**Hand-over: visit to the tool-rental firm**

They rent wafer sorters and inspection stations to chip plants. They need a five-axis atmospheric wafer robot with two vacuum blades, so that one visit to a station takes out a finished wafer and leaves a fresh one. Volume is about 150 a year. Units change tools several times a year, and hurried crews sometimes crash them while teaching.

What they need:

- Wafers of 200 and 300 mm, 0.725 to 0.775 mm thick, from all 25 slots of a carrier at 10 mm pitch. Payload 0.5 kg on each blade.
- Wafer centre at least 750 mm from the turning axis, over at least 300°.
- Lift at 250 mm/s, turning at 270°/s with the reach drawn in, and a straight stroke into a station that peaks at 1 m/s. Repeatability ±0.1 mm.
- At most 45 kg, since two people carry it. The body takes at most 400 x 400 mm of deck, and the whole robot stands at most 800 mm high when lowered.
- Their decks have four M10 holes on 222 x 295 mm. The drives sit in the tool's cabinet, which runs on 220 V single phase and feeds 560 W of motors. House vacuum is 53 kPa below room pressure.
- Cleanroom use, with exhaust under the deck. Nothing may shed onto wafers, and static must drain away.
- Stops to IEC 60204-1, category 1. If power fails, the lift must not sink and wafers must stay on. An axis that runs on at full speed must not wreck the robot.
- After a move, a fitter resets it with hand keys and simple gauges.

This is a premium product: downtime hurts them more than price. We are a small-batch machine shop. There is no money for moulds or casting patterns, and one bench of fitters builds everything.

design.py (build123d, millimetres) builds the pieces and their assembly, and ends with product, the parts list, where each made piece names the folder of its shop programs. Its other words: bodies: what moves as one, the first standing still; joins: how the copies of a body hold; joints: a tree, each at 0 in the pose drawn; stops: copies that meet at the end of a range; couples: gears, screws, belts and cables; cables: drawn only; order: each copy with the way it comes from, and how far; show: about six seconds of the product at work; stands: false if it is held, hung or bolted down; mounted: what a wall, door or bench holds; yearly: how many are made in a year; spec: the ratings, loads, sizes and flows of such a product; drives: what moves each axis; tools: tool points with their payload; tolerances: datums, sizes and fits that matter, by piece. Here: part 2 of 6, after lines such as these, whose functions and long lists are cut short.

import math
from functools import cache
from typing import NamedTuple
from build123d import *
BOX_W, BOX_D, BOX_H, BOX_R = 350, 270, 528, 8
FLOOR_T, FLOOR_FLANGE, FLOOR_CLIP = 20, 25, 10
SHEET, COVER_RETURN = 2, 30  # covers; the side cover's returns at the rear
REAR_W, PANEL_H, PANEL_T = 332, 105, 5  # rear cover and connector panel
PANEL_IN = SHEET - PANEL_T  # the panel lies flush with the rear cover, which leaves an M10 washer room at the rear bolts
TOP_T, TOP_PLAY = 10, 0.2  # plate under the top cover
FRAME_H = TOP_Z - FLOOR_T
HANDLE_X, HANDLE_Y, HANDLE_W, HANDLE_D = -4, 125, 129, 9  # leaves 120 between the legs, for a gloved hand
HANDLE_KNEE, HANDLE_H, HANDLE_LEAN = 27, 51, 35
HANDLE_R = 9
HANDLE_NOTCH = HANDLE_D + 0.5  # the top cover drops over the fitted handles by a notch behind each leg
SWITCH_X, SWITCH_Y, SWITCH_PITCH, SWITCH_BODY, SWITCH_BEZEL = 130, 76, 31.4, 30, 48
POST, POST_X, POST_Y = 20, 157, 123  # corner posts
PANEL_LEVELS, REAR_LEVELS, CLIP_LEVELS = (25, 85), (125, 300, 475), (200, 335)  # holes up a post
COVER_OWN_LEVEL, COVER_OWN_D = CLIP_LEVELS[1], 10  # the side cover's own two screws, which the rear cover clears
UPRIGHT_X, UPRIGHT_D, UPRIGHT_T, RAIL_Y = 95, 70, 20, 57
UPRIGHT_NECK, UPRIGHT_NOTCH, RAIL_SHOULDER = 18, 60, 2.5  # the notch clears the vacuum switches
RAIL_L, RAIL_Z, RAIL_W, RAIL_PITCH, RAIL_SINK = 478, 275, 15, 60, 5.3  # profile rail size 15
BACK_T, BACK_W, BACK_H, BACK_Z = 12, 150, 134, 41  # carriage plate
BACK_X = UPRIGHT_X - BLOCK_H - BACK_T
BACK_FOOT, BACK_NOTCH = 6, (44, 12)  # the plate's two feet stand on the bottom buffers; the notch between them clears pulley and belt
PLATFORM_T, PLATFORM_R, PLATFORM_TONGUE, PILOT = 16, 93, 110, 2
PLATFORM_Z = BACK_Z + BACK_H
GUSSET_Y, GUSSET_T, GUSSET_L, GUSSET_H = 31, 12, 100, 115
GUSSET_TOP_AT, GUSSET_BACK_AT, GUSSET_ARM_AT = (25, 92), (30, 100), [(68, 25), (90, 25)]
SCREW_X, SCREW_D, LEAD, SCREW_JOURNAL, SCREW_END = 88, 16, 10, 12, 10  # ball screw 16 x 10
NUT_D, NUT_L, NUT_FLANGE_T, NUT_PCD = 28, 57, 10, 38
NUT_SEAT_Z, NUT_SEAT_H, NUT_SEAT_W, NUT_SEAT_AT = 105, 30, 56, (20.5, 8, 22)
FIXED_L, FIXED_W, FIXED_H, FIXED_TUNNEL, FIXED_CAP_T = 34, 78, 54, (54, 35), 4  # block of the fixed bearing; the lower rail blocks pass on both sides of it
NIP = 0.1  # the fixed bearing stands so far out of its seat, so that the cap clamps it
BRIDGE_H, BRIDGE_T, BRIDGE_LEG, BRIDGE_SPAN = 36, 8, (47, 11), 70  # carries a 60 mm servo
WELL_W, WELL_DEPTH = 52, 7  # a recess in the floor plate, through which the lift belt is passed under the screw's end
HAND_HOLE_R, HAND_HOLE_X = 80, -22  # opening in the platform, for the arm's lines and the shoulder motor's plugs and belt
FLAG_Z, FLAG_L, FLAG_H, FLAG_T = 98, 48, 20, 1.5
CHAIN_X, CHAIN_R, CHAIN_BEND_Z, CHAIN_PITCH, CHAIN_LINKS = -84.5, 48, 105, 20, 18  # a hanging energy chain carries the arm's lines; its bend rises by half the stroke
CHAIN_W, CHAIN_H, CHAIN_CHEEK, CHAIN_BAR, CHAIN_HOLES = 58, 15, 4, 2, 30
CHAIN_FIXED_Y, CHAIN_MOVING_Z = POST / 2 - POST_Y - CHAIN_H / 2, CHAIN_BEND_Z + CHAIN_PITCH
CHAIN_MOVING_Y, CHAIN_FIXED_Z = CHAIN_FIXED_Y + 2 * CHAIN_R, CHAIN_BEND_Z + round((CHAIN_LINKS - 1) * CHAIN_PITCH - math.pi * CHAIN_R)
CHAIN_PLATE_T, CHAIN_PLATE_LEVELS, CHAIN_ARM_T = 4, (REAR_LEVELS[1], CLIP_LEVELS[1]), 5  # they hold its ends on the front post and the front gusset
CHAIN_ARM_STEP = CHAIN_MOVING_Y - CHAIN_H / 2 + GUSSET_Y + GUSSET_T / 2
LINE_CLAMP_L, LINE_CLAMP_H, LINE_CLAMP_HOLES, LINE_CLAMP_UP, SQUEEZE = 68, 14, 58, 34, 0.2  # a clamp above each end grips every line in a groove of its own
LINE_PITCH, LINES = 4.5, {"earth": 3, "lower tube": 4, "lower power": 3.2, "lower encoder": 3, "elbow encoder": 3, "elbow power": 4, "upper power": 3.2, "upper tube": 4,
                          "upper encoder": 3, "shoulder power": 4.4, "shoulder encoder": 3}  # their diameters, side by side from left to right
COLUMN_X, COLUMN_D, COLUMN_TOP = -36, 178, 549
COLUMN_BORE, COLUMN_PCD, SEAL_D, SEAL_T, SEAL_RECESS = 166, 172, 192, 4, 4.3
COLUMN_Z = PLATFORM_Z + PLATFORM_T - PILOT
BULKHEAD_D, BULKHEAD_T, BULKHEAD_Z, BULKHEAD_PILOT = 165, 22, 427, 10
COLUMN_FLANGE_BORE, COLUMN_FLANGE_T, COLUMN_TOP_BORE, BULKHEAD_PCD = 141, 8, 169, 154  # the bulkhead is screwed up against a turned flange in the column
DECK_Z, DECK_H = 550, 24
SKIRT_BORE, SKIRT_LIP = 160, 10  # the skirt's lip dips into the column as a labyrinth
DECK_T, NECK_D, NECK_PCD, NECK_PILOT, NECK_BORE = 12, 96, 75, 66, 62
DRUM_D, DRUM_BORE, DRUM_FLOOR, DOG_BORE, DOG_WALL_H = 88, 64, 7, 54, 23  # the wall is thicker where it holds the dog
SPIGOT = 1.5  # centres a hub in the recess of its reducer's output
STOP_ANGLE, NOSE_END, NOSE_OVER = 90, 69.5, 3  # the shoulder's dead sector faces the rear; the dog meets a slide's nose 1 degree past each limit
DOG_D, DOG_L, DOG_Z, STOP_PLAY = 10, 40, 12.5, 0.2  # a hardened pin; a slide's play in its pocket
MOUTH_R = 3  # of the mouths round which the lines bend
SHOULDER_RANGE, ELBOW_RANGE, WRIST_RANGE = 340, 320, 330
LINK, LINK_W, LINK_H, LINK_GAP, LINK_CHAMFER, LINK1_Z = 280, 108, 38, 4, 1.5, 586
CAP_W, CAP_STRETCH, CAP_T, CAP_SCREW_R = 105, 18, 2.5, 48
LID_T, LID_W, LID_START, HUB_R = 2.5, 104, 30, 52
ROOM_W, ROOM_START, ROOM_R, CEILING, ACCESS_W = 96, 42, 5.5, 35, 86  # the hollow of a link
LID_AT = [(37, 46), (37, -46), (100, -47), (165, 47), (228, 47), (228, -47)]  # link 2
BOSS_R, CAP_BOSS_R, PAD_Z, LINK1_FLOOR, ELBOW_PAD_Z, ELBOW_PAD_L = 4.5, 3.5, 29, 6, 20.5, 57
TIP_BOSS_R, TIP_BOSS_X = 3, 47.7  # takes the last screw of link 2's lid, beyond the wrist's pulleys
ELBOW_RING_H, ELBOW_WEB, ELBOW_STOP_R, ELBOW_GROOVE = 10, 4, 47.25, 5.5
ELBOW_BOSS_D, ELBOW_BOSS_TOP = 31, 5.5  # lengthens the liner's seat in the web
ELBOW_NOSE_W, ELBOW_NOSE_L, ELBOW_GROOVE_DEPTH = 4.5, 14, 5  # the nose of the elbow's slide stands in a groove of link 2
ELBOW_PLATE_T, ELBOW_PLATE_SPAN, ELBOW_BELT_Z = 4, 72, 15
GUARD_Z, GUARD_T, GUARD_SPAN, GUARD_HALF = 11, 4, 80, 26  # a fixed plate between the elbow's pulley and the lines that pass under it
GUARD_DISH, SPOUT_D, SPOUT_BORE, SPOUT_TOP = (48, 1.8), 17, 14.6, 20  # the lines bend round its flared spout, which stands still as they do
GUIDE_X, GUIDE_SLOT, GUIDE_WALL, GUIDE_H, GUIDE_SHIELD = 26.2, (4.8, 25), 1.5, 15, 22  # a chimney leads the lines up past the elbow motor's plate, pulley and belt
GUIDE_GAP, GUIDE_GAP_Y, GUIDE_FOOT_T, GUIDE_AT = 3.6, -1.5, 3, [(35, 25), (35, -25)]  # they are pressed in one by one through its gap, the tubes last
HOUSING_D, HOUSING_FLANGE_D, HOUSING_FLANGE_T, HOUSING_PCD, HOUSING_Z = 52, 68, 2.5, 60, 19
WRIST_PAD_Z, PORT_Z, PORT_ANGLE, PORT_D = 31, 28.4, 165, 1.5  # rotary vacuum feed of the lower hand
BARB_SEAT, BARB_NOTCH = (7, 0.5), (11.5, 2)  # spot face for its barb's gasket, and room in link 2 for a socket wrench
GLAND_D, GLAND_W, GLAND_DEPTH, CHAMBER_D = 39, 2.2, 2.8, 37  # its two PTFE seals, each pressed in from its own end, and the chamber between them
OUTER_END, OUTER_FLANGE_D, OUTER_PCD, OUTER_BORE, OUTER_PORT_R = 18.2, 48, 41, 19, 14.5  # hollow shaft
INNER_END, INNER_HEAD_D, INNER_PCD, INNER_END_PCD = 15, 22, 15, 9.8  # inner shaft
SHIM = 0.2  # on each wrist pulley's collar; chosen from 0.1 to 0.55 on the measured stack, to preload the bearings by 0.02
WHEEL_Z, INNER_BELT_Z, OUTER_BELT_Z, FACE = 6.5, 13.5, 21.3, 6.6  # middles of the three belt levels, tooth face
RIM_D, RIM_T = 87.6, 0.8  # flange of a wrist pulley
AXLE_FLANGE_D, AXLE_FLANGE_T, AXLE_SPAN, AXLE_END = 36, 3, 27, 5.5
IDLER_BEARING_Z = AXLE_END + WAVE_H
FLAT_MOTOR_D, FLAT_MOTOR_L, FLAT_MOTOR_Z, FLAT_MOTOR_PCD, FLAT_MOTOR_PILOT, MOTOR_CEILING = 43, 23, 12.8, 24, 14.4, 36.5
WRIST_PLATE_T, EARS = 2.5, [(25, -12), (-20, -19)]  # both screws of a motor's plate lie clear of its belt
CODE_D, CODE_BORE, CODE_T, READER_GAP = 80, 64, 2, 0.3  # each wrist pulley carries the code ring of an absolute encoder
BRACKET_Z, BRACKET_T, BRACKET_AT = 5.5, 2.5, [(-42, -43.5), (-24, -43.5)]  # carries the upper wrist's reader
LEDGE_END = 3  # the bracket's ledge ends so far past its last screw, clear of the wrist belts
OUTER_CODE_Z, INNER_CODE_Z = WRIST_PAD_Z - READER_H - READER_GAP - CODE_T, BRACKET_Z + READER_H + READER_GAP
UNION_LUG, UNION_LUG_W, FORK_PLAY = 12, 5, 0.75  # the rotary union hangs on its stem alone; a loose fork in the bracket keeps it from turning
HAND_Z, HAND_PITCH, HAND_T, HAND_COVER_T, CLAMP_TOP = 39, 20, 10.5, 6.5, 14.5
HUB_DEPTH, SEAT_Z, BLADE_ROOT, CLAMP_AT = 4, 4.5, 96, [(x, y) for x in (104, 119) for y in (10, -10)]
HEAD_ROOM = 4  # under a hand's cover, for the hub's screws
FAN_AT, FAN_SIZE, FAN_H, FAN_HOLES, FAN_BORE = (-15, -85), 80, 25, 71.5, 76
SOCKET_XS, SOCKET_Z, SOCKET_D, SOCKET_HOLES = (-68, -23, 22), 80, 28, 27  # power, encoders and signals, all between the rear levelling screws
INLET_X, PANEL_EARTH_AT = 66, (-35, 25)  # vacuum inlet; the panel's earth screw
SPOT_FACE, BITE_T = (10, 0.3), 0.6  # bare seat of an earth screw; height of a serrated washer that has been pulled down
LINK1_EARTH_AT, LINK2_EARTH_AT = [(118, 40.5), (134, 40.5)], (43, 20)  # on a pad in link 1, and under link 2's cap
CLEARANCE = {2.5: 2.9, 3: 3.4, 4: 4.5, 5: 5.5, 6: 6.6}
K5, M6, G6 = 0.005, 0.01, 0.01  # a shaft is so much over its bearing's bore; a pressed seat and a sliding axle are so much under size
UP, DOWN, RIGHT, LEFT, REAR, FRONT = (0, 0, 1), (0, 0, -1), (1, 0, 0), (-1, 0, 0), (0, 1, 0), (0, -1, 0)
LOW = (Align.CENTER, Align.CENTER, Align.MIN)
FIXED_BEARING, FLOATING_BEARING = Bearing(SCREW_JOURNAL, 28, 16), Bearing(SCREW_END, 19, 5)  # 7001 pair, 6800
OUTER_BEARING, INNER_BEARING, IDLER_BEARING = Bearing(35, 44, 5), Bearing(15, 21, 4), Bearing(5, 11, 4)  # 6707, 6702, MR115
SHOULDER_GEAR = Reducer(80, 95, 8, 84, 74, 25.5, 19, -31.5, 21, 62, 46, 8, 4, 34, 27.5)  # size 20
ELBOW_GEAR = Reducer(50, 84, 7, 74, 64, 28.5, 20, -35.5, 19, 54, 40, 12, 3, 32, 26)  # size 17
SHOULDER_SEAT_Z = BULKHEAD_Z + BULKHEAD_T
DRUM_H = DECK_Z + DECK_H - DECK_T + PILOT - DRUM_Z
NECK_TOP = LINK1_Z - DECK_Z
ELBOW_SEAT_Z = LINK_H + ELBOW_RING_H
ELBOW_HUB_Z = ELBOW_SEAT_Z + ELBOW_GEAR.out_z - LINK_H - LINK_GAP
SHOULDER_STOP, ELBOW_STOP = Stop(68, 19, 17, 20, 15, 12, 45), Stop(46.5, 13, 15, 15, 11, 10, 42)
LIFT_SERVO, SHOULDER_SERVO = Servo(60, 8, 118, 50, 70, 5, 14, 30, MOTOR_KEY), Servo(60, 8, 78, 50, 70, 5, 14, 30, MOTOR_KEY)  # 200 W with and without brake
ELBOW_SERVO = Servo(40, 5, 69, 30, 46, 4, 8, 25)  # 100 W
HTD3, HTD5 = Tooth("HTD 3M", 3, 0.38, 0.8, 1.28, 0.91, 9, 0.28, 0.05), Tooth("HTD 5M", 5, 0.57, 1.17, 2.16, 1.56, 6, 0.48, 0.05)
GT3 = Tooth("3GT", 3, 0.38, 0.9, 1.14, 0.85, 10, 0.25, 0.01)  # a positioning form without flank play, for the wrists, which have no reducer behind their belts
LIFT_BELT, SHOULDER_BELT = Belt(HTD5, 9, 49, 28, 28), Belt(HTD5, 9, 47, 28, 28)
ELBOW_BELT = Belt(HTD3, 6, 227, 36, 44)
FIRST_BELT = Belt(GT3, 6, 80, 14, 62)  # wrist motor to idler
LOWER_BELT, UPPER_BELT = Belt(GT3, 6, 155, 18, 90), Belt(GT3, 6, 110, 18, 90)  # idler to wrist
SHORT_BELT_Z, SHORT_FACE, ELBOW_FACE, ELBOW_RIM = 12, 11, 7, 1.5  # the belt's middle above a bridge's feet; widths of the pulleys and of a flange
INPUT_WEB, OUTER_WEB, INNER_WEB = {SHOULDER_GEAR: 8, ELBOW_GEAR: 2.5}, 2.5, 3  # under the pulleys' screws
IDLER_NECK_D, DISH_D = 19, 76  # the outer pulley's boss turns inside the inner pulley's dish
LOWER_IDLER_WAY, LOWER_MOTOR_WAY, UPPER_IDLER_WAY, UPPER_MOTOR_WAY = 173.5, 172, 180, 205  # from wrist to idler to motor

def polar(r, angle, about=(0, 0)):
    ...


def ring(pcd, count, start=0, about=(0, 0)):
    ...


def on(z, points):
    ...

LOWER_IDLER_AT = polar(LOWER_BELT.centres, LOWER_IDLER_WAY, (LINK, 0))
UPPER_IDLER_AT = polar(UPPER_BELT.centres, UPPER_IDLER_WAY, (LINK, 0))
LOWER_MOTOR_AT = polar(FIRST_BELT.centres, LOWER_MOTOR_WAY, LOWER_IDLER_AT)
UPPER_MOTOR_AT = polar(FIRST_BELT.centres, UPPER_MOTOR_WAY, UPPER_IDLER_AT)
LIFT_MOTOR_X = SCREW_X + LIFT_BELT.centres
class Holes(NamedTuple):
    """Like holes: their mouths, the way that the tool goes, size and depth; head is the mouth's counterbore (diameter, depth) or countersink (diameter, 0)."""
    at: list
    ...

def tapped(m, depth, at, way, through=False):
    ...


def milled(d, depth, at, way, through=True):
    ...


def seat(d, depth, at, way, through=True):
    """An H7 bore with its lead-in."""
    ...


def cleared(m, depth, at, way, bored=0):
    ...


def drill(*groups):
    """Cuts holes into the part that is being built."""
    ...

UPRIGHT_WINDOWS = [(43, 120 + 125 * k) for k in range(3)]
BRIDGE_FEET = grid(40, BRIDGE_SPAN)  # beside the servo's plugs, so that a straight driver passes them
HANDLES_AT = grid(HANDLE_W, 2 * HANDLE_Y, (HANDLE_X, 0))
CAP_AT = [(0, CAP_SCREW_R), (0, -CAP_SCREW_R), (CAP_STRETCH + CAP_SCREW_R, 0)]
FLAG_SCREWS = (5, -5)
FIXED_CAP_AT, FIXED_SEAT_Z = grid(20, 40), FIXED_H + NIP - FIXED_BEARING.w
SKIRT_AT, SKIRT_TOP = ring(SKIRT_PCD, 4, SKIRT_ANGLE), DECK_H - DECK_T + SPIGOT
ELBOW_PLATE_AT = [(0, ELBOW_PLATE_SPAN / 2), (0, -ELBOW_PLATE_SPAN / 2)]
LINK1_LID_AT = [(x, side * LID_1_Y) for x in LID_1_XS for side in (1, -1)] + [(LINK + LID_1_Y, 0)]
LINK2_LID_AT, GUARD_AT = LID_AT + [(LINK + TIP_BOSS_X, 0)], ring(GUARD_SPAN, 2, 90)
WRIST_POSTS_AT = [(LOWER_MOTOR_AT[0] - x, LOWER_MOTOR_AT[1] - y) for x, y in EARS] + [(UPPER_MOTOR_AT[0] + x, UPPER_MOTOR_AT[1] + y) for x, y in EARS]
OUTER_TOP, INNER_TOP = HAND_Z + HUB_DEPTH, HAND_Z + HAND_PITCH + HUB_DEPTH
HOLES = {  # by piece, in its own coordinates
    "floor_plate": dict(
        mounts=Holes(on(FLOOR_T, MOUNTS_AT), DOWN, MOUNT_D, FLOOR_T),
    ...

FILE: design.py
BORES = {  # large round holes and seats that are milled and bored
    "top_plate": dict(
        seal=milled(SEAL_D + 2, SEAL_RECESS, (COLUMN_X, 0, TOP_T), DOWN, False),
        column=milled(COLUMN_D + 4, TOP_T - SEAL_RECESS, (COLUMN_X, 0, TOP_T - SEAL_RECESS), DOWN),
        bearing=seat(FLOATING_BEARING.d, TOP_T, (SCREW_X, 0, TOP_T), DOWN)),
    "screw_block": dict(
        bearing=seat(FIXED_BEARING.d, FIXED_BEARING.w - NIP, (0, 0, FIXED_H), DOWN, False),
        passage=milled(FIXED_BEARING.d - 4, FIXED_SEAT_Z - FIXED_TUNNEL[1], (0, 0, FIXED_SEAT_Z), DOWN)),
    "bearing_cap": dict(passage=milled(FIXED_BEARING.d - 4, FIXED_CAP_T, (0, 0, FIXED_CAP_T), DOWN)),
    "motor_bridge": dict(pilot=seat(LIFT_SERVO.pilot, BRIDGE_T, (0, 0, BRIDGE_H), DOWN)),
    "nut_seat": dict(body=seat(NUT_D, NUT_SEAT_H, (0, 0, 0), UP)),
    "platform": dict(
        pilot=seat(COLUMN_D + 0.06, PILOT, (0, 0, PLATFORM_T), DOWN, False),
        vents=Holes(on(PLATFORM_T - PILOT, [(-4, 53), (-4, -53)]), DOWN, 30, PLATFORM_T - PILOT, "mill"),
        air=milled(46, PLATFORM_T - PILOT, (38, 0, PLATFORM_T - PILOT), DOWN)),
    "connector_panel": dict(earth=milled(*SPOT_FACE, HOLES["connector_panel"]["earth"].at[0], REAR, False)),
    "gusset": dict(lightening=milled(30, GUSSET_T, (-42, -GUSSET_T / 2, -48), REAR)),
    "bulkhead": dict(air=Holes(on(BULKHEAD_T, [polar(59.5, a) for a in (180, 225, 270)]), DOWN, 20, BULKHEAD_T, "mill")),
    "link_1": dict(
        pilot=seat(NECK_PILOT, PILOT, (0, 0, 0), UP, False),
        neck=milled(NECK_BORE, LINK1_FLOOR - PILOT, (0, 0, PILOT), UP),
        reducer=seat(ELBOW_GEAR.body_d, LINK_H - ELBOW_PAD_Z, (LINK, 0, LINK_H), DOWN)),
    "link_2": dict(
        reducer=milled(ACCESS_W, ELBOW_HUB_Z - SPIGOT, (0, 0, 0), UP, False),
        liner=seat(ELBOW_GEAR.bore + 6, ELBOW_BOSS_TOP + SPIGOT, (0, 0, ELBOW_HUB_Z + ELBOW_BOSS_TOP), DOWN),
        housing=seat(HOUSING_D, LINK_H - HOUSING_FLANGE_T - WRIST_PAD_Z, (LINK, 0, LINK_H - HOUSING_FLANGE_T), DOWN)),
    "link_2_top": dict(flange=milled(HOUSING_FLANGE_D + 0.4, HOUSING_FLANGE_T, (LINK, 0, LINK_H), DOWN, False)),
    "outer_pulley": dict(code=milled(CODE_D + 0.1, OUTER_BELT_Z + FACE / 2 + RIM_T - OUTER_CODE_Z, (0, 0, OUTER_BELT_Z + FACE / 2 + RIM_T), DOWN, False)),
    "lower_hand": dict(
        hub=seat(OUTER_FLANGE_D, HUB_DEPTH, (0, 0, 0), UP, False),
        shaft=milled(INNER_HEAD_D + 0.8, HAND_T - HUB_DEPTH, (0, 0, HUB_DEPTH), UP)),
    "upper_hand": dict(hub=seat(INNER_HEAD_D, HUB_DEPTH, (0, 0, 0), UP, False)),
    "lower_hand_cover": dict(shaft=milled(INNER_HEAD_D + 0.8, HAND_COVER_T - HEAD_ROOM, (0, 0, HEAD_ROOM), UP)),
}


# ---- Shapes that several pieces share


def level(z):
    return Plane.XY.offset(z)


def half_section(profile):
    """The face that a list of (diameter, z) corners bounds, to be turned about z."""
    return Face(Wire.make_polygon([(d / 2, 0, z) for d, z in profile]))


def mirrored(half):
    """A symmetric outline from its corners on the +y side."""
    return [(x, -y) for x, y in half] + half[::-1]


def pocket(sketch, r):
    """An outline with its corners rounded as a cutter of radius r leaves them."""
    face = sketch.face()
    ends = [(edge @ t, edge % t * (1 - 2 * t)) for edge in face.edges() for t in (0, 1)]

    def sharp(vertex):
        inward = sum((way for point, way in ends if (point - Vector(vertex)).length < 1e-4), Vector())
        return inward.length > 0.01 and face.is_inside(Vector(vertex) + inward.normalized() * 0.05)

    return Sketch([face.fillet_2d(r, face.vertices().filter_by(sharp))])


def cut_teeth(form, teeth, middle, face):
    """Cuts the grooves of a timing pulley, one of them on +x."""
    bottom, root, crown, rounding, (x, y) = form.groove(teeth)
    with BuildSketch(level(middle - face / 2), mode=Mode.PRIVATE) as outline:
        with BuildLine():
            Line(root, crown)
            ThreePointArc(crown, rounding, (x, y))
            Line((x, y), (x + 0.5, y))
            mirror(about=Plane.XZ)
            Line((x + 0.5, y), (x + 0.5, -y))
            ThreePointArc(root, bottom, (root[0], -root[1]))
        make_face()
    groove = extrude(outline.sketch, amount=face, dir=UP, mode=Mode.PRIVATE)
    with PolarLocations(0, teeth):
        add(groove, mode=Mode.SUBTRACT)


def arc_slot(r, middle, half, width, z=0, about=(0, 0)):
    """A round-ended slot that reaches half degrees to each side of the way middle."""
    with BuildSketch(level(z), mode=Mode.PRIVATE) as slot, Locations(about):
        SlotArc(Edge.make_circle(r, start_angle=middle - half, end_angle=middle + half), width)
    return slot.sketch


def sector(r, half, width):
    """Part of a ring about +x, with square ends."""
    with BuildSketch(mode=Mode.PRIVATE) as part:
        Circle(r + width / 2)
        Circle(r - width / 2, mode=Mode.SUBTRACT)
        Polygon((0, 0), polar(2 * r, -half), polar(2 * r, half), align=None, mode=Mode.INTERSECT)
    return part.sketch


def round_mouth(d, z):
    """Rounds the edge of a bore of the part that is being built."""
    fillet(edges().filter_by(GeomType.CIRCLE).filter_by(lambda edge: abs(2 * edge.radius - d) + abs(edge.arc_center.Z - z) < 0.01), MOUTH_R)


def raised(sketch, z):
    return Pos(0, 0, z) * sketch


# ---- Box


def fan_slots():
    """The fan blows out through these, into the host tool's exhaust."""
    with BuildSketch(mode=Mode.PRIVATE) as slots:
        for y in range(-28, 29, 14):
            with Locations((FAN_AT[0], FAN_AT[1] + y)):
                SlotOverall(round(2 * math.sqrt((FAN_BORE / 2) ** 2 - y ** 2)) - 2, 10)
    return slots.sketch


def belt_well():
    with BuildSketch(level(FLOOR_T - WELL_DEPTH), mode=Mode.PRIVATE) as well, Locations(((SCREW_X + LIFT_MOTOR_X) / 2, 0)):
        SlotCenterToCenter(LIFT_BELT.centres, WELL_W)
    return well.sketch


def make_floor_plate():
    with BuildPart() as plate:
        with BuildSketch():
            Rectangle(BOX_W, BOX_D + 2 * FLOOR_FLANGE)
            chamfer(vertices(), FLOOR_CLIP)
            add(fan_slots(), mode=Mode.SUBTRACT)
        extrude(amount=FLOOR_T)
        extrude(belt_well(), amount=WELL_DEPTH, mode=Mode.SUBTRACT)
        drill(*HOLES["floor_plate"].values())
    return plate.part


def make_top_plate():
    inset = SHEET + TOP_PLAY
    with BuildPart() as plate:
        with BuildSketch():
            RectangleRounded(BOX_W - 2 * inset, BOX_D - 2 * inset, BOX_R - inset)
            with Locations((SWITCH_X, SWITCH_Y)):
                RectangleRounded(SWITCH_BODY + 4, SWITCH_PITCH + SWITCH_BODY + 10, 5.5, mode=Mode.SUBTRACT)
        extrude(amount=TOP_T)
        drill(*BORES["top_plate"].values())
        drill(*HOLES["top_plate"].values())
    return plate.part


def make_column_seal():
    with BuildPart() as seal:
        with BuildSketch():
            Circle(SEAL_D / 2)
            Circle(COLUMN_D / 2 + 0.5, mode=Mode.SUBTRACT)
        extrude(amount=SEAL_T)
    return seal.part


def make_upright():
    notch = FRAME_H - UPRIGHT_NOTCH
    with BuildPart() as upright:
        with BuildSketch(Plane.XZ):
            Polygon((0, 0), (UPRIGHT_D, 0), (UPRIGHT_D, notch), (UPRIGHT_NECK, notch), (UPRIGHT_NECK, FRAME_H), (0, FRAME_H), align=None)
            fillet(vertices().sort_by_distance((UPRIGHT_NECK, notch, 0))[0], 10)
            with Locations(*UPRIGHT_WINDOWS):  # the lift motor's cables pass the lowest window
                SlotOverall(100, 28, rotation=90, mode=Mode.SUBTRACT)
        extrude(amount=UPRIGHT_T / 2, both=True)
        with Locations((0, UPRIGHT_T / 2, 0)):  # the rail is set against this shoulder
            Box(RAIL_SHOULDER, (UPRIGHT_T - RAIL_W) / 2, FRAME_H, align=(Align.MAX, Align.MAX, Align.MIN))
        drill(*HOLES["upright"].values())
    return upright.part


def make_post():
    with BuildPart() as post:
        Box(POST, POST, FRAME_H, align=LOW)
        drill(*HOLES["post"].values())
    return post.part


SIDE_COVER_H = FRAME_H + TOP_T - TOP_PLAY
COVER_LEVELS = (*PANEL_LEVELS, *REAR_LEVELS, COVER_OWN_LEVEL)


def make_side_cover():
    with BuildPart() as cover:
        with BuildSketch():
            RectangleRounded(BOX_W, BOX_D, BOX_R)
            RectangleRounded(BOX_W - 2 * SHEET, BOX_D - 2 * SHEET, BOX_R - SHEET, mode=Mode.SUBTRACT)
            with Locations((0, BOX_D / 2)):  # open at the rear, so that it springs off to the front for service
                Rectangle(BOX_W - 2 * COVER_RETURN, 4 * SHEET, mode=Mode.SUBTRACT)
        extrude(amount=SIDE_COVER_H)
        drill(cleared(4, SHEET, [(x, BOX_D / 2, z) for x in (POST_X, -POST_X) for z in COVER_LEVELS], FRONT))
    return cover.part


def make_top_cover():
    with BuildPart() as cover:
        with BuildSketch():
            RectangleRounded(BOX_W, BOX_D, BOX_R)
            with Locations((COLUMN_X, 0)):
                Circle(COLUMN_D / 2 + 2, mode=Mode.SUBTRACT)
            with Locations((SWITCH_X, SWITCH_Y)):
                Rectangle(SWITCH_BODY + 0.3, SWITCH_PITCH + SWITCH_BODY + 0.3, mode=Mode.SUBTRACT)
            with Locations(*[(x, math.copysign(BOX_D / 2, y)) for x, y in HANDLES_AT]):
                SlotCenterToCenter(BOX_D - 2 * HANDLE_Y, HANDLE_NOTCH, rotation=90, mode=Mode.SUBTRACT)
        extrude(amount=SHEET)
        drill(*HOLES["top_cover"].values())
    return cover.part


def make_rear_cover():
    with BuildPart() as cover:
        with BuildSketch(Plane.XZ):
            with Locations((0, (PANEL_H + 0.5 + SIDE_COVER_H) / 2)):
                RectangleRounded(REAR_W, SIDE_COVER_H - PANEL_H - 0.5, 2)
            with Locations(*[(x, z) for x in (POST_X, -POST_X) for z in REAR_LEVELS]):
                Circle(CLEARANCE[4] / 2, mode=Mode.SUBTRACT)
            with Locations(*[(x, COVER_OWN_LEVEL) for x in (POST_X, -POST_X)]):
                Circle(COVER_OWN_D / 2, mode=Mode.SUBTRACT)
        extrude(amount=-SHEET)
    return cover.part


def make_connector_panel():
    with BuildPart() as panel:
        with BuildSketch(Plane.XZ.offset(-PANEL_IN)):
            with Locations((0, (0.5 + PANEL_H) / 2)):
                RectangleRounded(REAR_W, PANEL_H - 0.5, 2)
            with Locations(*[(x, SOCKET_Z) for x in SOCKET_XS]):
                Circle(SOCKET_D / 2 + 0.25, mode=Mode.SUBTRACT)
            with Locations((INLET_X, SOCKET_Z)):
                Circle(6.2, mode=Mode.SUBTRACT)
        extrude(amount=-PANEL_T)
        with Locations(*[(side * BOX_W / 2, 0, 0) for side in (1, -1)]):  # its ends lie on the side cover's returns
            Box(2 * COVER_RETURN + 1, PANEL_T, 2 * PANEL_H, align=(Align.CENTER, Align.MAX, Align.MIN), mode=Mode.SUBTRACT)
        drill(*BORES["connector_panel"].values(), *HOLES["connector_panel"].values())
    return panel.part


HANDLE_PATH = [(side * HANDLE_W / 2, y, z) for side in (-1, 1) for y, z in [(0, -SHEET), (0, HANDLE_KNEE), (HANDLE_LEAN, HANDLE_H)][::-side]]
HANDLE_FEET = tapped(5, 12, [HANDLE_PATH[0], HANDLE_PATH[-1]], UP)


def make_handle():
    with BuildPart() as handle:
        with BuildLine() as path:
            FilletPolyline(*HANDLE_PATH, radius=HANDLE_R)
        with BuildSketch(), Locations(HANDLE_PATH[0]):
            Circle(HANDLE_D / 2)
        sweep(path=path.line)
        drill(HANDLE_FEET)
    return handle.part


# ---- Lift


def make_screw_block():
    with BuildPart() as block:
        with BuildSketch():
            RectangleRounded(FIXED_L, FIXED_W, 3)
        extrude(amount=FIXED_H)
        Box(2 * FIXED_L, *FIXED_TUNNEL, align=LOW, mode=Mode.SUBTRACT)  # room for pulley and belt
        drill(*BORES["screw_block"].values(), *HOLES["screw_block"].values())
    return block.part


def make_bearing_cap():
    with BuildPart() as cap:
        with BuildSketch():
            RectangleRounded(FIXED_L, 52, 3)
        extrude(amount=FIXED_CAP_T)
        drill(*BORES["bearing_cap"].values(), *HOLES["bearing_cap"].values())
    return cap.part


def make_motor_bridge():
    half, leg, end = LIFT_SERVO.size / 2, BRIDGE_LEG[0] / 2, (BRIDGE_SPAN + BRIDGE_LEG[1]) / 2
    with BuildSketch() as outline:
        Polygon(*mirrored([(-half, half - 3), (-leg, end), (leg, end), (half, half - 3)]), align=None)
        fillet(vertices(), BRIDGE_LEG[1] / 2)
        with Locations(*BRIDGE_FEET):  # the belt is tightened in these slots
            SlotCenterToCenter(2, CLEARANCE[5], mode=Mode.SUBTRACT)
    with BuildPart() as bridge:
        extrude(raised(outline.sketch, BRIDGE_H), amount=BRIDGE_T, dir=DOWN)
        with BuildSketch():  # the legs; their corners are rounded to clear the shoulder's reducer
            add(outline.sketch)
            Rectangle(4 * half, BRIDGE_SPAN - BRIDGE_LEG[1], mode=Mode.SUBTRACT)
            fillet(vertices().group_by(lambda v: abs(v.Y))[0], 5)
        extrude(amount=BRIDGE_H - BRIDGE_T, dir=UP)
        drill(*BORES["motor_bridge"].values(), *HOLES["motor_bridge"].values())
    return bridge.part


def make_nut_seat():
    back = BACK_X + BACK_T - SCREW_X
    with BuildPart() as seat:
        with BuildSketch():
            Polygon(*mirrored([(back, NUT_SEAT_W / 2), (NUT_D / 2 + 6, NUT_SEAT_W / 2)]), align=None)
            fillet(vertices().group_by(Axis.X)[-1], 10)
        extrude(amount=NUT_SEAT_H)
        drill(*BORES["nut_seat"].values(), *HOLES["nut_seat"].values())
    return seat.part


def make_carriage_plate():
    with BuildPart() as plate:
        with BuildSketch(Plane.YZ), Locations((0, -BACK_FOOT)):
            Rectangle(BACK_W, BACK_H + BACK_FOOT, align=(Align.CENTER, Align.MIN))
            RectangleRounded(BACK_NOTCH[0], 2 * BACK_NOTCH[1], 9, mode=Mode.SUBTRACT)
        extrude(amount=BACK_T)
        drill(*HOLES["carriage_plate"].values())
    return plate.part


def make_gusset():
    with BuildPart() as gusset:
        with BuildSketch(Plane.XZ):
            Polygon((0, 0), (-GUSSET_L, 0), (-GUSSET_L, -30), (-22, -GUSSET_H), (0, -GUSSET_H), align=None)
        extrude(amount=GUSSET_T / 2, both=True)
        drill(*BORES["gusset"].values(), *HOLES["gusset"].values())
    return gusset.part


def hand_hole():
    with BuildSketch(mode=Mode.PRIVATE) as hole:
        Circle(HAND_HOLE_R)
        with Locations((HAND_HOLE_X, 0)):
            Rectangle(2 * PLATFORM_R, 2 * PLATFORM_R, align=(Align.MIN, Align.CENTER), mode=Mode.SUBTRACT)
        fillet(vertices().group_by(Axis.X)[-1], 15)
    return hole.sketch


def make_platform():
    with BuildPart() as platform:
        with BuildSketch():
            Circle(PLATFORM_R)
            Rectangle(BACK_X + BACK_T - COLUMN_X, PLATFORM_TONGUE, align=(Align.MIN, Align.CENTER))
            fillet(vertices().filter_by(lambda v: 0 < v.X < PLATFORM_R and abs(v.Y) > 1), 12)
            add(hand_hole(), mode=Mode.SUBTRACT)
        extrude(amount=PLATFORM_T)
        drill(*BORES["platform"].values())
        drill(*HOLES["platform"].values())
    return platform.part


def make_sensor_flag():
    with BuildPart() as flag:
        with BuildSketch(), Locations((FLAG_L / 2, 0)):
            RectangleRounded(FLAG_L, FLAG_H, 1.5)
        extrude(amount=FLAG_T)
        drill(cleared(3, FLAG_T, [(BACK_T / 2, y, FLAG_T) for y in FLAG_SCREWS], DOWN))
    return flag.part


def make_chain_plate():
    left, right, top = -POST_X - POST / 2, CHAIN_X + LINE_CLAMP_L / 2 + 1, FLOOR_T + CHAIN_PLATE_LEVELS[1] + 10
    clamp = CHAIN_FIXED_Z + LINE_CLAMP_UP + LINE_CLAMP_H / 2
    with BuildPart() as plate:
        with BuildSketch(Plane.XZ):
            Polygon((left, CHAIN_FIXED_Z), (right, CHAIN_FIXED_Z), (right, clamp + 2), (left + 2 * POST, top), (left, top), align=None)
            fillet(vertices(), 3)
        extrude(amount=-CHAIN_PLATE_T)
        drill(*HOLES["chain_plate"].values())
    return plate.part


def make_chain_arm():
    left, right, top = CHAIN_X - LINE_CLAMP_L / 2 - 1, CHAIN_X + LINE_CLAMP_L / 2 + 1, CHAIN_MOVING_Z + LINE_CLAMP_UP + LINE_CLAMP_H / 2
    end, low = BACK_X - GUSSET_ARM_AT[0][0] + 8, PLATFORM_Z - GUSSET_ARM_AT[0][1] - 10
    with BuildPart() as arm:
        with BuildSketch(Plane.XZ.offset(CHAIN_ARM_T)):
            Polygon((left, CHAIN_MOVING_Z), (right, CHAIN_MOVING_Z), (end, low), (end, top), (left, top), align=None)
            fillet(vertices(), 3)
        extrude(amount=-CHAIN_ARM_T - CHAIN_ARM_STEP)
        with Locations((right, 0, 0)):  # this end lies on the gusset
            Box(GUSSET_L, GUSSET_T, PLATFORM_Z, align=Align.MIN, mode=Mode.SUBTRACT)
        drill(*HOLES["chain_arm"].values())
    return arm.part


def in_row(line):
    """Where a line lies across the chain."""
    return (list(LINES).index(line) - (len(LINES) - 1) / 2) * LINE_PITCH


def make_line_clamp():
    """One half; the other is the same, turned over."""
    with BuildPart() as clamp:
        with BuildSketch():
            Rectangle(LINE_CLAMP_L, CHAIN_H / 2, align=(Align.CENTER, Align.MIN))
            for line, d in LINES.items():
                with Locations((in_row(line), 0)):
                    Circle((d - SQUEEZE) / 2, mode=Mode.SUBTRACT)
        extrude(amount=LINE_CLAMP_H / 2, both=True)
        drill(*HOLES["line_clamp"].values())
    return clamp.part


# ---- Turned pieces: (diameter, z) up the outside, then down the inside

COLUMN_L, FLANGE_UP = COLUMN_TOP - COLUMN_Z, SHOULDER_SEAT_Z - COLUMN_Z
DECK_UNDER = DECK_H - DECK_T

TURNED = {
    "column": ([(COLUMN_D - 1, 0), (COLUMN_D, 0.5), (COLUMN_D, COLUMN_L - 1), (COLUMN_D - 2, COLUMN_L)],
               [(COLUMN_TOP_BORE, COLUMN_L), (COLUMN_TOP_BORE, FLANGE_UP + COLUMN_FLANGE_T), (COLUMN_FLANGE_BORE, FLANGE_UP + COLUMN_FLANGE_T), (COLUMN_FLANGE_BORE, FLANGE_UP),
                (BULKHEAD_D, FLANGE_UP), (BULKHEAD_D, FLANGE_UP - BULKHEAD_PILOT), (COLUMN_BORE, FLANGE_UP - BULKHEAD_PILOT - 2), (COLUMN_BORE, 0.5), (COLUMN_BORE + 1, 0)]),
    "bulkhead": ([(BULKHEAD_D - 1.06, 0), (BULKHEAD_D - 0.06, 0.5), (BULKHEAD_D - 0.06, BULKHEAD_T - 0.5), (BULKHEAD_D - 1.06, BULKHEAD_T)],
                 [(SHOULDER_GEAR.body_d + 1, BULKHEAD_T), (SHOULDER_GEAR.body_d, BULKHEAD_T - 0.5), (SHOULDER_GEAR.body_d, 1), (SHOULDER_GEAR.body_d + 2, 0)]),
    "drum": ([(SHOULDER_GEAR.recess - 0.65, -SPIGOT), (SHOULDER_GEAR.recess - 0.05, 0.3 - SPIGOT), (SHOULDER_GEAR.recess - 0.05, 0),
              (DRUM_D - 1.05, 0), (DRUM_D - 0.05, 0.5), (DRUM_D - 0.05, DRUM_H - 0.5), (DRUM_D - 1.05, DRUM_H)],
             [(DRUM_BORE + 1, DRUM_H), (DRUM_BORE, DRUM_H - 0.5), (DRUM_BORE, DOG_WALL_H), (DOG_BORE, DOG_WALL_H), (DOG_BORE, DRUM_FLOOR),
              (SHOULDER_GEAR.bore + 6.6, DRUM_FLOOR), (SHOULDER_GEAR.bore + 6, DRUM_FLOOR - 0.3), (SHOULDER_GEAR.bore + 6, -SPIGOT)]),
    "deck": ([(SKIRT_BORE - 1.1, DECK_UNDER), (SKIRT_BORE - 0.1, DECK_UNDER + 0.5), (SKIRT_BORE - 0.1, SKIRT_TOP), (COLUMN_D, SKIRT_TOP),
              (COLUMN_D, DECK_H - 1), (COLUMN_D - 2, DECK_H), (NECK_D, DECK_H), (NECK_D, NECK_TOP),
              (NECK_PILOT - 0.04, NECK_TOP), (NECK_PILOT - 0.04, NECK_TOP + 1.4), (NECK_PILOT - 0.84, NECK_TOP + 1.8)],
             [(NECK_BORE, NECK_TOP + 1.8), (NECK_BORE, DECK_UNDER + PILOT), (DRUM_D, DECK_UNDER + PILOT), (DRUM_D, DECK_UNDER)]),
    "deck_skirt": ([(COLUMN_BORE, -SKIRT_LIP), (COLUMN_BORE, 0), (COLUMN_D, 0), (COLUMN_D, SKIRT_TOP)], [(SKIRT_BORE, SKIRT_TOP), (SKIRT_BORE, -SKIRT_LIP)]),
    "elbow_ring": ([(ELBOW_GEAR.flange_d, 0), (ELBOW_GEAR.flange_d, ELBOW_RING_H)],
                   [(ELBOW_GEAR.body_d + 1.2, ELBOW_RING_H), (ELBOW_GEAR.body_d + 0.2, ELBOW_RING_H - 0.5), (ELBOW_GEAR.body_d + 0.2, 0)]),
    "wrist_housing": ([(HOUSING_D - 1.03, HOUSING_Z), (HOUSING_D - 0.03, HOUSING_Z + 0.5), (HOUSING_D - 0.03, LINK_H - HOUSING_FLANGE_T),
                       (HOUSING_FLANGE_D, LINK_H - HOUSING_FLANGE_T), (HOUSING_FLANGE_D, LINK_H)],
                      [(d, z + way * step) for z, way in ((LINK_H, -1), (HOUSING_Z, 1)) for d, step in [
                          (OUTER_BEARING.d + 0.6, 0), (OUTER_BEARING.d, 0.3), (OUTER_BEARING.d, OUTER_BEARING.w), (OUTER_BEARING.d - 3, OUTER_BEARING.w),
                          (OUTER_BEARING.d - 3, OUTER_BEARING.w + 0.4), (GLAND_D + 0.4, OUTER_BEARING.w + 0.4), (GLAND_D, OUTER_BEARING.w + 0.9),
                          (GLAND_D, OUTER_BEARING.w + GLAND_DEPTH), (CHAMBER_D, OUTER_BEARING.w + GLAND_DEPTH)][::-way]]),
    "outer_shaft": ([(OUTER_BEARING.bore - 0.6, OUTER_END), (OUTER_BEARING.bore + K5, OUTER_END + 0.3), (OUTER_BEARING.bore + K5, LINK_H),
                     (OUTER_BEARING.land - 0.4, LINK_H), (OUTER_BEARING.land - 0.4, LINK_H + 0.5), (OUTER_FLANGE_D - 0.03, LINK_H + 0.5),
                     (OUTER_FLANGE_D - 0.03, OUTER_TOP - 0.4), (OUTER_FLANGE_D - 0.83, OUTER_TOP)],
                    [(d, z + way * step) for z, way in ((OUTER_TOP, -1), (OUTER_END, 1)) for d, step in [
                        (INNER_BEARING.d + 0.6, 0), (INNER_BEARING.d, 0.3), (INNER_BEARING.d, INNER_BEARING.w), (OUTER_BORE, INNER_BEARING.w)][::-way]]),
    "inner_shaft": ([(INNER_BEARING.bore - 0.6, INNER_END), (INNER_BEARING.bore + K5, INNER_END + 0.3), (INNER_BEARING.bore + K5, OUTER_TOP), (INNER_BEARING.land, OUTER_TOP),
                     (INNER_BEARING.land, OUTER_TOP + 0.5), (INNER_HEAD_D - 0.03, OUTER_TOP + 0.5), (INNER_HEAD_D - 0.03, INNER_TOP - 0.4), (INNER_HEAD_D - 0.83, INNER_TOP)],
                    [(5, INNER_TOP), (5, INNER_TOP - 0.8), (2.5, INNER_TOP - 0.8), (2.5, INNER_END + 5), (3, INNER_END + 5), (3, INNER_END)]),
}


def liner_profile(gear, top, bottom):
    """A cable liner: pressed into the hub above a reducer, it keeps the cables off the fast input shaft."""
    head, tube, bore = gear.bore + 6.06, gear.bore - 1.2, gear.bore - 3.2
    return ([(tube, bottom), (tube, 1.6), (head - 0.6, 1.6), (head, 1.9), (head, top), (gear.bore + 11, top), (gear.bore + 11, top + 0.8)],
            [(bore, top + 0.8), (bore, bottom + 0.6), (bore + 1, bottom)])


def input_pulley_profile(gear, belt, face, rim=0):
    """A pulley that is centred on a reducer's input end, with a flange below if it has a rim; its origin lies on the belt's middle."""
    tip, foot = 2 * belt.form.tip(belt.driven), -face / 2 - rim
    flange, web = [(round(tip + 3), foot), (round(tip + 3), -face / 2)] if rim else [], foot + INPUT_WEB[gear]
    return [*flange, (tip, -face / 2), (tip, face / 2)], [(gear.in_d + 1, face / 2), (gear.in_d, face / 2 - 0.5), (gear.in_d, web), (gear.bore, web), (gear.bore, foot)]


def idler_profile(belt_z):
    """Wheel of the first belt and pinion of the second in one piece; the turning outer rings of its two bearings are pressed in up to their shoulders."""
    wheel, pinion, foot, top = 2 * GT3.tip(FIRST_BELT.driven), 2 * GT3.tip(LOWER_BELT.driver), WHEEL_Z - FACE / 2, belt_z + FACE / 2
    d, passage, upper, lower = IDLER_BEARING.d - M6, IDLER_BEARING.d - 1.5, top - IDLER_BEARING.w, IDLER_BEARING_Z + IDLER_BEARING.w
    return ([(wheel, foot), (wheel, foot + FACE), (IDLER_NECK_D, foot + FACE), (IDLER_NECK_D, top - FACE), (pinion, top - FACE), (pinion, top)],
            [(d + 0.6, top), (d, top - 0.3), (d, upper), (passage, upper), (passage, lower), (d, lower), (d, foot + 0.3), (d + 0.6, foot)])


def wrist_pulley_profile(belt_z, underside, dish_d, bearing, bearing_z, shaft_end, bore):
    """Its collar is centred on the shaft's end and presses through a shim on the lower bearing's inner ring."""
    tip, foot, top, pilot = 2 * GT3.tip(LOWER_BELT.driven), belt_z - FACE / 2, belt_z + FACE / 2, bearing.bore + 0.03
    boss = [(DISH_D - 4, underside), (DISH_D - 4, foot)] if underside < foot else [(CODE_D + 0.1, underside), (CODE_D + 0.1, foot)]
    return ([*boss, (tip, foot), (tip, top), (RIM_D, top), (RIM_D, top + RIM_T)],
            [(dish_d, top + RIM_T), (dish_d, shaft_end), (bearing.land, shaft_end), (bearing.land, bearing_z - SHIM), (pilot, bearing_z - SHIM),
             (pilot, shaft_end), (bore, shaft_end), (bore, underside)])


def axle_profile(belt_z):
    """The inner rings slide on it, so that the spring can press them toward its shoulder."""
    top, under = belt_z + FACE / 2, PAD_Z - AXLE_FLANGE_T
    return ([(IDLER_BEARING.bore - 0.4, AXLE_END), (IDLER_BEARING.bore - G6, AXLE_END + 0.2), (IDLER_BEARING.bore - G6, top), (IDLER_BEARING.land, top),
             (IDLER_BEARING.land, under), (AXLE_FLANGE_D, under), (AXLE_FLANGE_D, PAD_Z)], [(0, PAD_Z), (0, AXLE_END)])


SHOULDER_BELT_Z = -BULKHEAD_T - SHORT_BELT_Z  # from the reducer's seat
TURNED.update(shoulder_liner=liner_profile(SHOULDER_GEAR, DRUM_FLOOR, SHOULDER_BELT_Z - SHORT_FACE / 2 - SHOULDER_GEAR.out_z - 4),
              elbow_liner=liner_profile(ELBOW_GEAR, ELBOW_BOSS_TOP, SPOUT_TOP + 1 - ELBOW_SEAT_Z - ELBOW_GEAR.out_z),
              shoulder_pulley=input_pulley_profile(SHOULDER_GEAR, SHOULDER_BELT, SHORT_FACE),
              elbow_pulley=input_pulley_profile(ELBOW_GEAR, ELBOW_BELT, ELBOW_FACE, ELBOW_RIM),
              lower_idler=idler_profile(OUTER_BELT_Z), upper_idler=idler_profile(INNER_BELT_Z),
              outer_pulley=wrist_pulley_profile(OUTER_BELT_Z, OUTER_END - OUTER_WEB, HOUSING_D + 10, OUTER_BEARING, HOUSING_Z, OUTER_END, OUTER_BORE),
              inner_pulley=wrist_pulley_profile(INNER_BELT_Z, INNER_END - INNER_WEB, DISH_D, INNER_BEARING, OUTER_END, INNER_END, 5.2),
              lower_axle=axle_profile(OUTER_BELT_Z), upper_axle=axle_profile(INNER_BELT_Z))
HOLES["axle"] = dict(end=tapped(3, 6.3, [(0, 0, AXLE_END)], UP))


def section_of(name):
    outside, inside = TURNED[name]
    return half_section(outside + inside)


def make_column():
    with BuildPart() as column:
        revolve(section_of("column"))
        drill(*HOLES["column"].values())
    return column.part


def shoulder_pocket():
    """The column's flange shuts the slide into it.."""
    return arc_slot(SHOULDER_STOP.r, STOP_ANGLE, SHOULDER_STOP.half, SHOULDER_STOP.width, BULKHEAD_T - SHOULDER_STOP.depth)


def slide(stop, nose, height):
    """It stands on the floor of its pocket, on +x of the joint's axis.."""
    with BuildPart() as piece:
        extrude(sector(stop.r, stop.slide, stop.width - 2 * STOP_PLAY), amount=stop.depth - STOP_PLAY, dir=UP)
        extrude(nose, amount=height, dir=UP)
    return piece.part


def make_shoulder_slide():
    angle = math.radians((360 - SHOULDER_RANGE) / 2 - 1)
    with BuildSketch() as nose:  # each flank lies along the dog that strikes it
        Polygon(*mirrored([(x, x * math.tan(angle) - DOG_D / 2 / math.cos(angle)) for x in (SHOULDER_STOP.r - SHOULDER_STOP.width / 2 + 0.5, NOSE_END)]), align=None)
    return slide(SHOULDER_STOP, nose.sketch, SHOULDER_STOP.depth + SHOULDER_GEAR.out_z + DOG_Z + NOSE_OVER)


def make_bulkhead():
    with BuildPart() as bulkhead:
        revolve(section_of("bulkhead"))
        extrude(shoulder_pocket(), amount=SHOULDER_STOP.depth, dir=UP, mode=Mode.SUBTRACT)
        drill(*BORES["bulkhead"].values(), *HOLES["bulkhead"].values())
    return bulkhead.part


def make_drum():
    with BuildPart() as drum:
        revolve(section_of("drum"))
        drill(*HOLES["drum"].values())
    return drum.part


def make_deck():
    with BuildPart() as deck:
        revolve(section_of("deck"))
        drill(*HOLES["deck"].values())
    return deck.part


def make_deck_skirt():
    with BuildPart() as skirt:
        revolve(section_of("deck_skirt"))
        drill(*HOLES["deck_skirt"].values())
    return skirt.part


def liner(name):
    with BuildPart() as tube:
        revolve(section_of(name))
        round_mouth(*TURNED[name][1][0])
    return tube.part


def make_shoulder_liner():
    return liner("shoulder_liner")


def make_elbow_liner():
    return liner("elbow_liner")


def make_elbow_ring():
    with BuildPart() as spacer:
        revolve(section_of("elbow_ring"))
        drill(*HOLES["elbow_ring"].values())
    return spacer.part


def make_shoulder_pulley():
    with BuildPart() as pulley:
        revolve(section_of("shoulder_pulley"))
        drill(*HOLES["shoulder_pulley"].values())
        cut_teeth(HTD5, SHOULDER_BELT.driven, 0, SHORT_FACE)
    return pulley.part


def make_elbow_pulley():
    with BuildPart() as pulley:
        revolve(section_of("elbow_pulley"))
        drill(*HOLES["elbow_pulley"].values())
        cut_teeth(HTD3, ELBOW_BELT.driven, 0, ELBOW_FACE)
    return pulley.part


# ---- Links


def link_band(width, start, hub_r):
    """The outline that follows a link's sides from the hub at its root to its far end."""
    with BuildSketch(mode=Mode.PRIVATE) as band:
        with Locations((LINK / 2, 0)):
            SlotCenterToCenter(LINK, width)
        with Locations((start, 0)):
            Rectangle(2 * LINK_W, 2 * LINK_W, align=(Align.MAX, Align.CENTER), mode=Mode.SUBTRACT)
        Circle(hub_r, mode=Mode.SUBTRACT)
    return band.sketch


def less(sketch, r, points):
    """An outline less round bosses, with the corners that the cutter leaves."""
    with BuildSketch(mode=Mode.PRIVATE) as rest:
        add(sketch)
        with Locations(*points):
            Circle(r, mode=Mode.SUBTRACT)
    return pocket(rest.sketch, ROOM_R)


def oblong(width):
    """Outline of a cap and of the opening under it."""
    with BuildSketch(mode=Mode.PRIVATE) as outline, Locations((CAP_STRETCH / 2, 0)):
        SlotCenterToCenter(CAP_STRETCH, width)
    return outline.sketch


def lid_rebate():
    return pocket(link_band(LID_W, LID_START, HUB_R - 0.8), ROOM_R)


def link_1_hollow():
    """Each step is an outline and the height that it reaches from below."""
    band = link_band(ROOM_W, ROOM_START, HUB_R)
    room = less(band, BOSS_R, LINK1_LID_AT)
    with BuildSketch(mode=Mode.PRIVATE) as posts:  # of the pulley's guard; each stands out from a wall
        add(room)
        with Locations(*[(LINK + x, y + math.copysign(10, y)) for x, y in GUARD_AT]):
            SlotCenterToCenter(20, 2 * BOSS_R, rotation=90, mode=Mode.SUBTRACT)
    with BuildSketch(mode=Mode.PRIVATE) as roof:  # passes the pad of the earth screws, and ends at the elbow's
        add(band)
        (x0, y), (x1, _) = LINK1_EARTH_AT
        with Locations(((x0 + x1) / 2, y + 6)):
            RectangleRounded(x1 - x0 + 12, 24, 6, mode=Mode.SUBTRACT)
        with Locations((LINK - ELBOW_PAD_L, 0)):
            Rectangle(2 * LINK_W, LINK_W, align=(Align.MIN, Align.CENTER), mode=Mode.SUBTRACT)
        with Locations(CAP_AT[2]):
            Circle(CAP_BOSS_R, mode=Mode.SUBTRACT)
    return [(lid_rebate(), LID_T), (room, GUARD_Z), (pocket(posts.sketch, ROOM_R), ELBOW_PAD_Z), (less(roof.sketch, BOSS_R, LINK1_LID_AT), CEILING)]


def link_2_hollow():
    band = less(link_band(ROOM_W, ROOM_START, HUB_R), TIP_BOSS_R, LINK2_LID_AT[-1:])
    room = less(band, BOSS_R, LID_AT[2:])
    with BuildSketch(mode=Mode.PRIVATE) as ledge:  # of the reader's bracket; it takes in the lid's boss beside it
        add(band)
        start, end, y = LID_AT[-1][0] - BOSS_R - 1.5, LINK + BRACKET_AT[1][0] + LEDGE_END, BRACKET_AT[1][1]
        with Locations(((start + end) / 2, y - BOSS_R)):
            RectangleRounded(end - start, 4 * BOSS_R, 3, mode=Mode.SUBTRACT)
    past_ledge = less(ledge.sketch, BOSS_R, LID_AT[2:-1])
    with BuildSketch(mode=Mode.PRIVATE) as posts:  # of the motor plates; each stands out from a wall
        add(past_ledge)
        corner, (x, y) = WRIST_POSTS_AT[::2]
        with Locations(*WRIST_POSTS_AT[1::2]):
            Circle(BOSS_R, mode=Mode.SUBTRACT)
        with Locations((x, y - 10)):
            SlotCenterToCenter(20, 2 * BOSS_R, rotation=90, mode=Mode.SUBTRACT)
        with Locations(polar(12, 155, corner)):
            Circle(BOSS_R + 12, mode=Mode.SUBTRACT)
    past_posts = pocket(posts.sketch, ROOM_R)
    with BuildSketch(mode=Mode.PRIVATE) as pads:  # of the idlers' axles
        add(past_posts)
        for middle, way in ((LOWER_IDLER_AT, LOWER_IDLER_WAY), (UPPER_IDLER_AT, UPPER_IDLER_WAY)):
            with Locations(middle):
                SlotCenterToCenter(AXLE_SPAN, 12, rotation=way, mode=Mode.SUBTRACT)
    past_pads = less(pads.sketch, CAP_BOSS_R, CAP_AT[2:])
    with BuildSketch(mode=Mode.PRIVATE) as roof:  # ends at the wrist's pad
        add(past_pads)
        with Locations((LINK - HOUSING_PCD / 2 - 2, 0)):
            Rectangle(LINK_W, LINK_W, align=(Align.MIN, Align.CENTER), mode=Mode.SUBTRACT)
    with BuildSketch(mode=Mode.PRIVATE) as motors, Locations(LOWER_MOTOR_AT, UPPER_MOTOR_AT):
        SlotCenterToCenter(2, FLAT_MOTOR_D + 1.4)
    return [(lid_rebate(), LID_T), (room, BRACKET_Z), (past_ledge, FLAT_MOTOR_Z), (past_posts, PAD_Z), (past_pads, WRIST_PAD_Z),
            (less(roof.sketch, HOUSING_FLANGE_D / 2 + 3, [(LINK, 0)]), CEILING), (motors.sketch, MOTOR_CEILING)]


def link_body(hollow, floor):
    """What both links share: the outside, the hollow under the lid, and the opening under the cap down to its floor."""
    with BuildPart() as link:
        with BuildSketch(), Locations((LINK / 2, 0)):
            SlotCenterToCenter(LINK, LINK_W)
        extrude(amount=LINK_H)
        chamfer(edges().group_by(Axis.Z)[-1], LINK_CHAMFER)
        for outline, top in hollow:
            extrude(outline, amount=top, dir=UP, mode=Mode.SUBTRACT)
        extrude(raised(oblong(ACCESS_W), floor), amount=LINK_H, mode=Mode.SUBTRACT)
    return link.part


def elbow_pocket():
    """The elbow's ring shuts the slide into it, and link 2 covers it.."""
    return arc_slot(ELBOW_STOP.r, 180, ELBOW_STOP.half, ELBOW_STOP.width, LINK_H - ELBOW_STOP.depth, (LINK, 0))


def make_link_1():
    with BuildPart() as link:
        add(link_body(link_1_hollow(), LINK1_FLOOR))
        extrude(elbow_pocket(), amount=ELBOW_STOP.depth, dir=UP, mode=Mode.SUBTRACT)
        drill(*BORES["link_1"].values())
        drill(*HOLES["link_1"].values())
    return link.part


def make_pulley_guard():
    end, under = GUARD_SPAN / 2 + 5, GUARD_Z - GUARD_T
    with BuildPart() as guard:
        with BuildSketch(level(under)):
            Polygon(*mirrored([(-GUARD_HALF, 14), (-6, end), (6, end), (GUARD_HALF, 14)]), align=None)
            fillet(vertices(), 4)
        extrude(amount=GUARD_T)
        with Locations((0, 0, GUARD_Z - GUARD_DISH[1])):  # the pulley's flange turns in this dish
            Cylinder(GUARD_DISH[0] / 2, GUARD_T, align=LOW, mode=Mode.SUBTRACT)
        with Locations((0, 0, under)):
            Cylinder(SPOUT_D / 2, SPOUT_TOP - under, align=LOW)
        Hole(SPOUT_BORE / 2)
        round_mouth(SPOUT_BORE, under)
        drill(*HOLES["pulley_guard"].values())
    return guard.part


def make_line_guide():
    """It stands on link 1's floor, inside the elbow's belt.."""
    (deep, wide), near = GUIDE_SLOT, GUIDE_X - GUIDE_SLOT[0] / 2 - GUIDE_WALL
    with BuildPart() as guide:
        with BuildSketch():
            for x, y in GUIDE_AT:
                SlotCenterPoint(((GUIDE_X + x) / 2, math.copysign(wide / 2 + abs(y), y) / 2), (x, y), deep + 2 * GUIDE_WALL)
        extrude(amount=GUIDE_FOOT_T)
        with BuildSketch(), Locations((GUIDE_X, 0)):
            RectangleRounded(deep + 2 * GUIDE_WALL, wide + 2 * GUIDE_WALL, 2 * GUIDE_WALL)
        extrude(amount=GUIDE_SHIELD)
        with BuildSketch(), Locations((GUIDE_X, 0)):
            RectangleRounded(deep, wide, GUIDE_WALL)
            with Locations((deep, GUIDE_GAP_Y)):
                Rectangle(2 * deep, GUIDE_GAP)
        extrude(amount=GUIDE_SHIELD, mode=Mode.SUBTRACT)
        with Locations((near + 2 * GUIDE_WALL, 0, GUIDE_H)):  # above the belt only the wall toward the pulley's hub goes on
            Box(wide, 2 * wide, GUIDE_SHIELD, align=(Align.MIN, Align.CENTER, Align.MIN), mode=Mode.SUBTRACT)
        drill(*HOLES["line_guide"].values())
    return guide.part


ELBOW_NOSE_HALF = round(math.degrees((ELBOW_NOSE_L - ELBOW_NOSE_W) / 2 / ELBOW_STOP_R), 1)
GROOVE_HALF = round(ELBOW_RANGE / 2 + 2 + ELBOW_NOSE_HALF - math.degrees((ELBOW_GROOVE - ELBOW_NOSE_W) / 2 / ELBOW_STOP_R), 1)


def make_elbow_slide():
    return slide(ELBOW_STOP, arc_slot(ELBOW_STOP_R, 0, ELBOW_NOSE_HALF, ELBOW_NOSE_W), ELBOW_STOP.depth + LINK_GAP + ELBOW_GROOVE_DEPTH - 1)


def elbow_groove():
    """Its ends meet the slide's nose 2 degrees past the limits.."""
    return arc_slot(ELBOW_STOP_R, 180, GROOVE_HALF, ELBOW_GROOVE)


def barb_notch():
    with BuildSketch(level(WRIST_PAD_Z), mode=Mode.PRIVATE) as notch, Locations(polar(HOUSING_D / 2 + 6, PORT_ANGLE, (LINK, 0))):
        SlotCenterToCenter(16, BARB_NOTCH[0], rotation=PORT_ANGLE)
    return notch.sketch


def hub_face():
    """Link 2 lies on the reducer's output with this face, round its spigot.."""
    with BuildSketch(level(ELBOW_HUB_Z), mode=Mode.PRIVATE) as face:
        Circle(ACCESS_W / 2)
        Circle((ELBOW_GEAR.recess - 0.05) / 2, mode=Mode.SUBTRACT)
    return face.sketch


def web_face():
    """The floor under link 2's cap, round the liner's boss.."""
    with BuildSketch(level(ELBOW_HUB_Z + ELBOW_WEB), mode=Mode.PRIVATE) as face:
        add(oblong(ACCESS_W))
        Circle(ELBOW_BOSS_D / 2, mode=Mode.SUBTRACT)
    return face.sketch


def make_link_2():
    with BuildPart() as link:
        add(link_body(link_2_hollow(), ELBOW_HUB_Z + ELBOW_BOSS_TOP))
        extrude(web_face(), amount=LINK_H, dir=UP, mode=Mode.SUBTRACT)
        extrude(elbow_groove(), amount=ELBOW_GROOVE_DEPTH, dir=UP, mode=Mode.SUBTRACT)
        extrude(barb_notch(), amount=BARB_NOTCH[1], dir=UP, mode=Mode.SUBTRACT)
        drill(*BORES["link_2"].values(), *BORES["link_2_top"].values())
        extrude(hub_face(), amount=SPIGOT, dir=DOWN, mode=Mode.SUBTRACT)
        drill(*HOLES["link_2"].values())
    return link.part


def lid(holes):
    with BuildPart() as plate:
        extrude(pocket(link_band(LID_W - 0.4, LID_START + 0.2, HUB_R - 0.6), ROOM_R), amount=LID_T, dir=UP)
        drill(holes)
    return plate.part


def make_lid_1():
    return lid(HOLES["lid_1"]["screws"])


def make_lid_2():
    return lid(HOLES["lid_2"]["screws"])


def make_cap():
    with BuildPart() as cap:
        extrude(oblong(CAP_W), amount=CAP_T)
        drill(*HOLES["cap"].values())
    return cap.part


def make_elbow_motor_plate():
    with BuildPart() as plate:
        with BuildSketch():
            RectangleRounded(ELBOW_SERVO.size + 2, ELBOW_SERVO.size + 2, 4)
            RectangleRounded(14, ELBOW_PLATE_SPAN + 11, 4)
            Circle(ELBOW_SERVO.pilot / 2 + 0.15, mode=Mode.SUBTRACT)
            with Locations(*ELBOW_PLATE_AT):  # the belt is tightened in these slots
                SlotCenterToCenter(3, CLEARANCE[4], mode=Mode.SUBTRACT)
        extrude(amount=ELBOW_PLATE_T)
        drill(*HOLES["elbow_motor_plate"].values())
    return plate.part


# ---- Wrists


def make_wrist_motor_plate():
    (x0, y0), (x1, y1) = EARS
    with BuildPart() as plate:
        with BuildSketch():
            Polygon((x1 - 6, y1 - 3.6), (x1 + 8, y1 - 3.6), (x0 + 6, y0 - 4), (x0 + 6, y0 + 5), (9, 18), (-9, 18), (x1 - 6, y1 + 5), align=None)
            fillet(vertices(), 3.5)
            Circle(FLAT_MOTOR_PILOT / 2 + 0.15, mode=Mode.SUBTRACT)
            with Locations(*EARS):  # the first belt is tightened in these slots
                SlotCenterToCenter(2, CLEARANCE[3], mode=Mode.SUBTRACT)
        extrude(amount=WRIST_PLATE_T)
        drill(*HOLES["wrist_motor_plate"].values())
    return plate.part


def make_reader_bracket():
    (x0, y), (x1, _) = BRACKET_AT
    fork, half = -UNION_LUG + 3, UNION_LUG_W / 2 + FORK_PLAY + 4
    with BuildPart() as bracket:
        with BuildSketch(level(BRACKET_Z - BRACKET_T)):
            Polygon((x0 - 4.5, y - 4), (-2, y - 4), (15, -38), (15, -29), (half, fork), (-half, fork), (-17, -30), (x1 - 2, y + 4.5), (x0 - 4.5, y + 4.5), align=None)
            fillet(vertices(), 3)
            with Locations((0, -UNION_LUG / 2)):
                SlotCenterToCenter(UNION_LUG, UNION_LUG_W + 2 * FORK_PLAY, rotation=90, mode=Mode.SUBTRACT)
        extrude(amount=BRACKET_T)
        drill(*HOLES["reader_bracket"].values())
    return bracket.part


def axle(name):
    with BuildPart() as post:
        revolve(section_of(name))
        with BuildSketch(level(PAD_Z)), Locations(*ring(AXLE_SPAN, 2)):  # the second belt is tightened in these slots
            SlotCenterToCenter(2, CLEARANCE[3])
        extrude(amount=-AXLE_FLANGE_T, mode=Mode.SUBTRACT)
        drill(*HOLES["axle"].values())
    return post.part
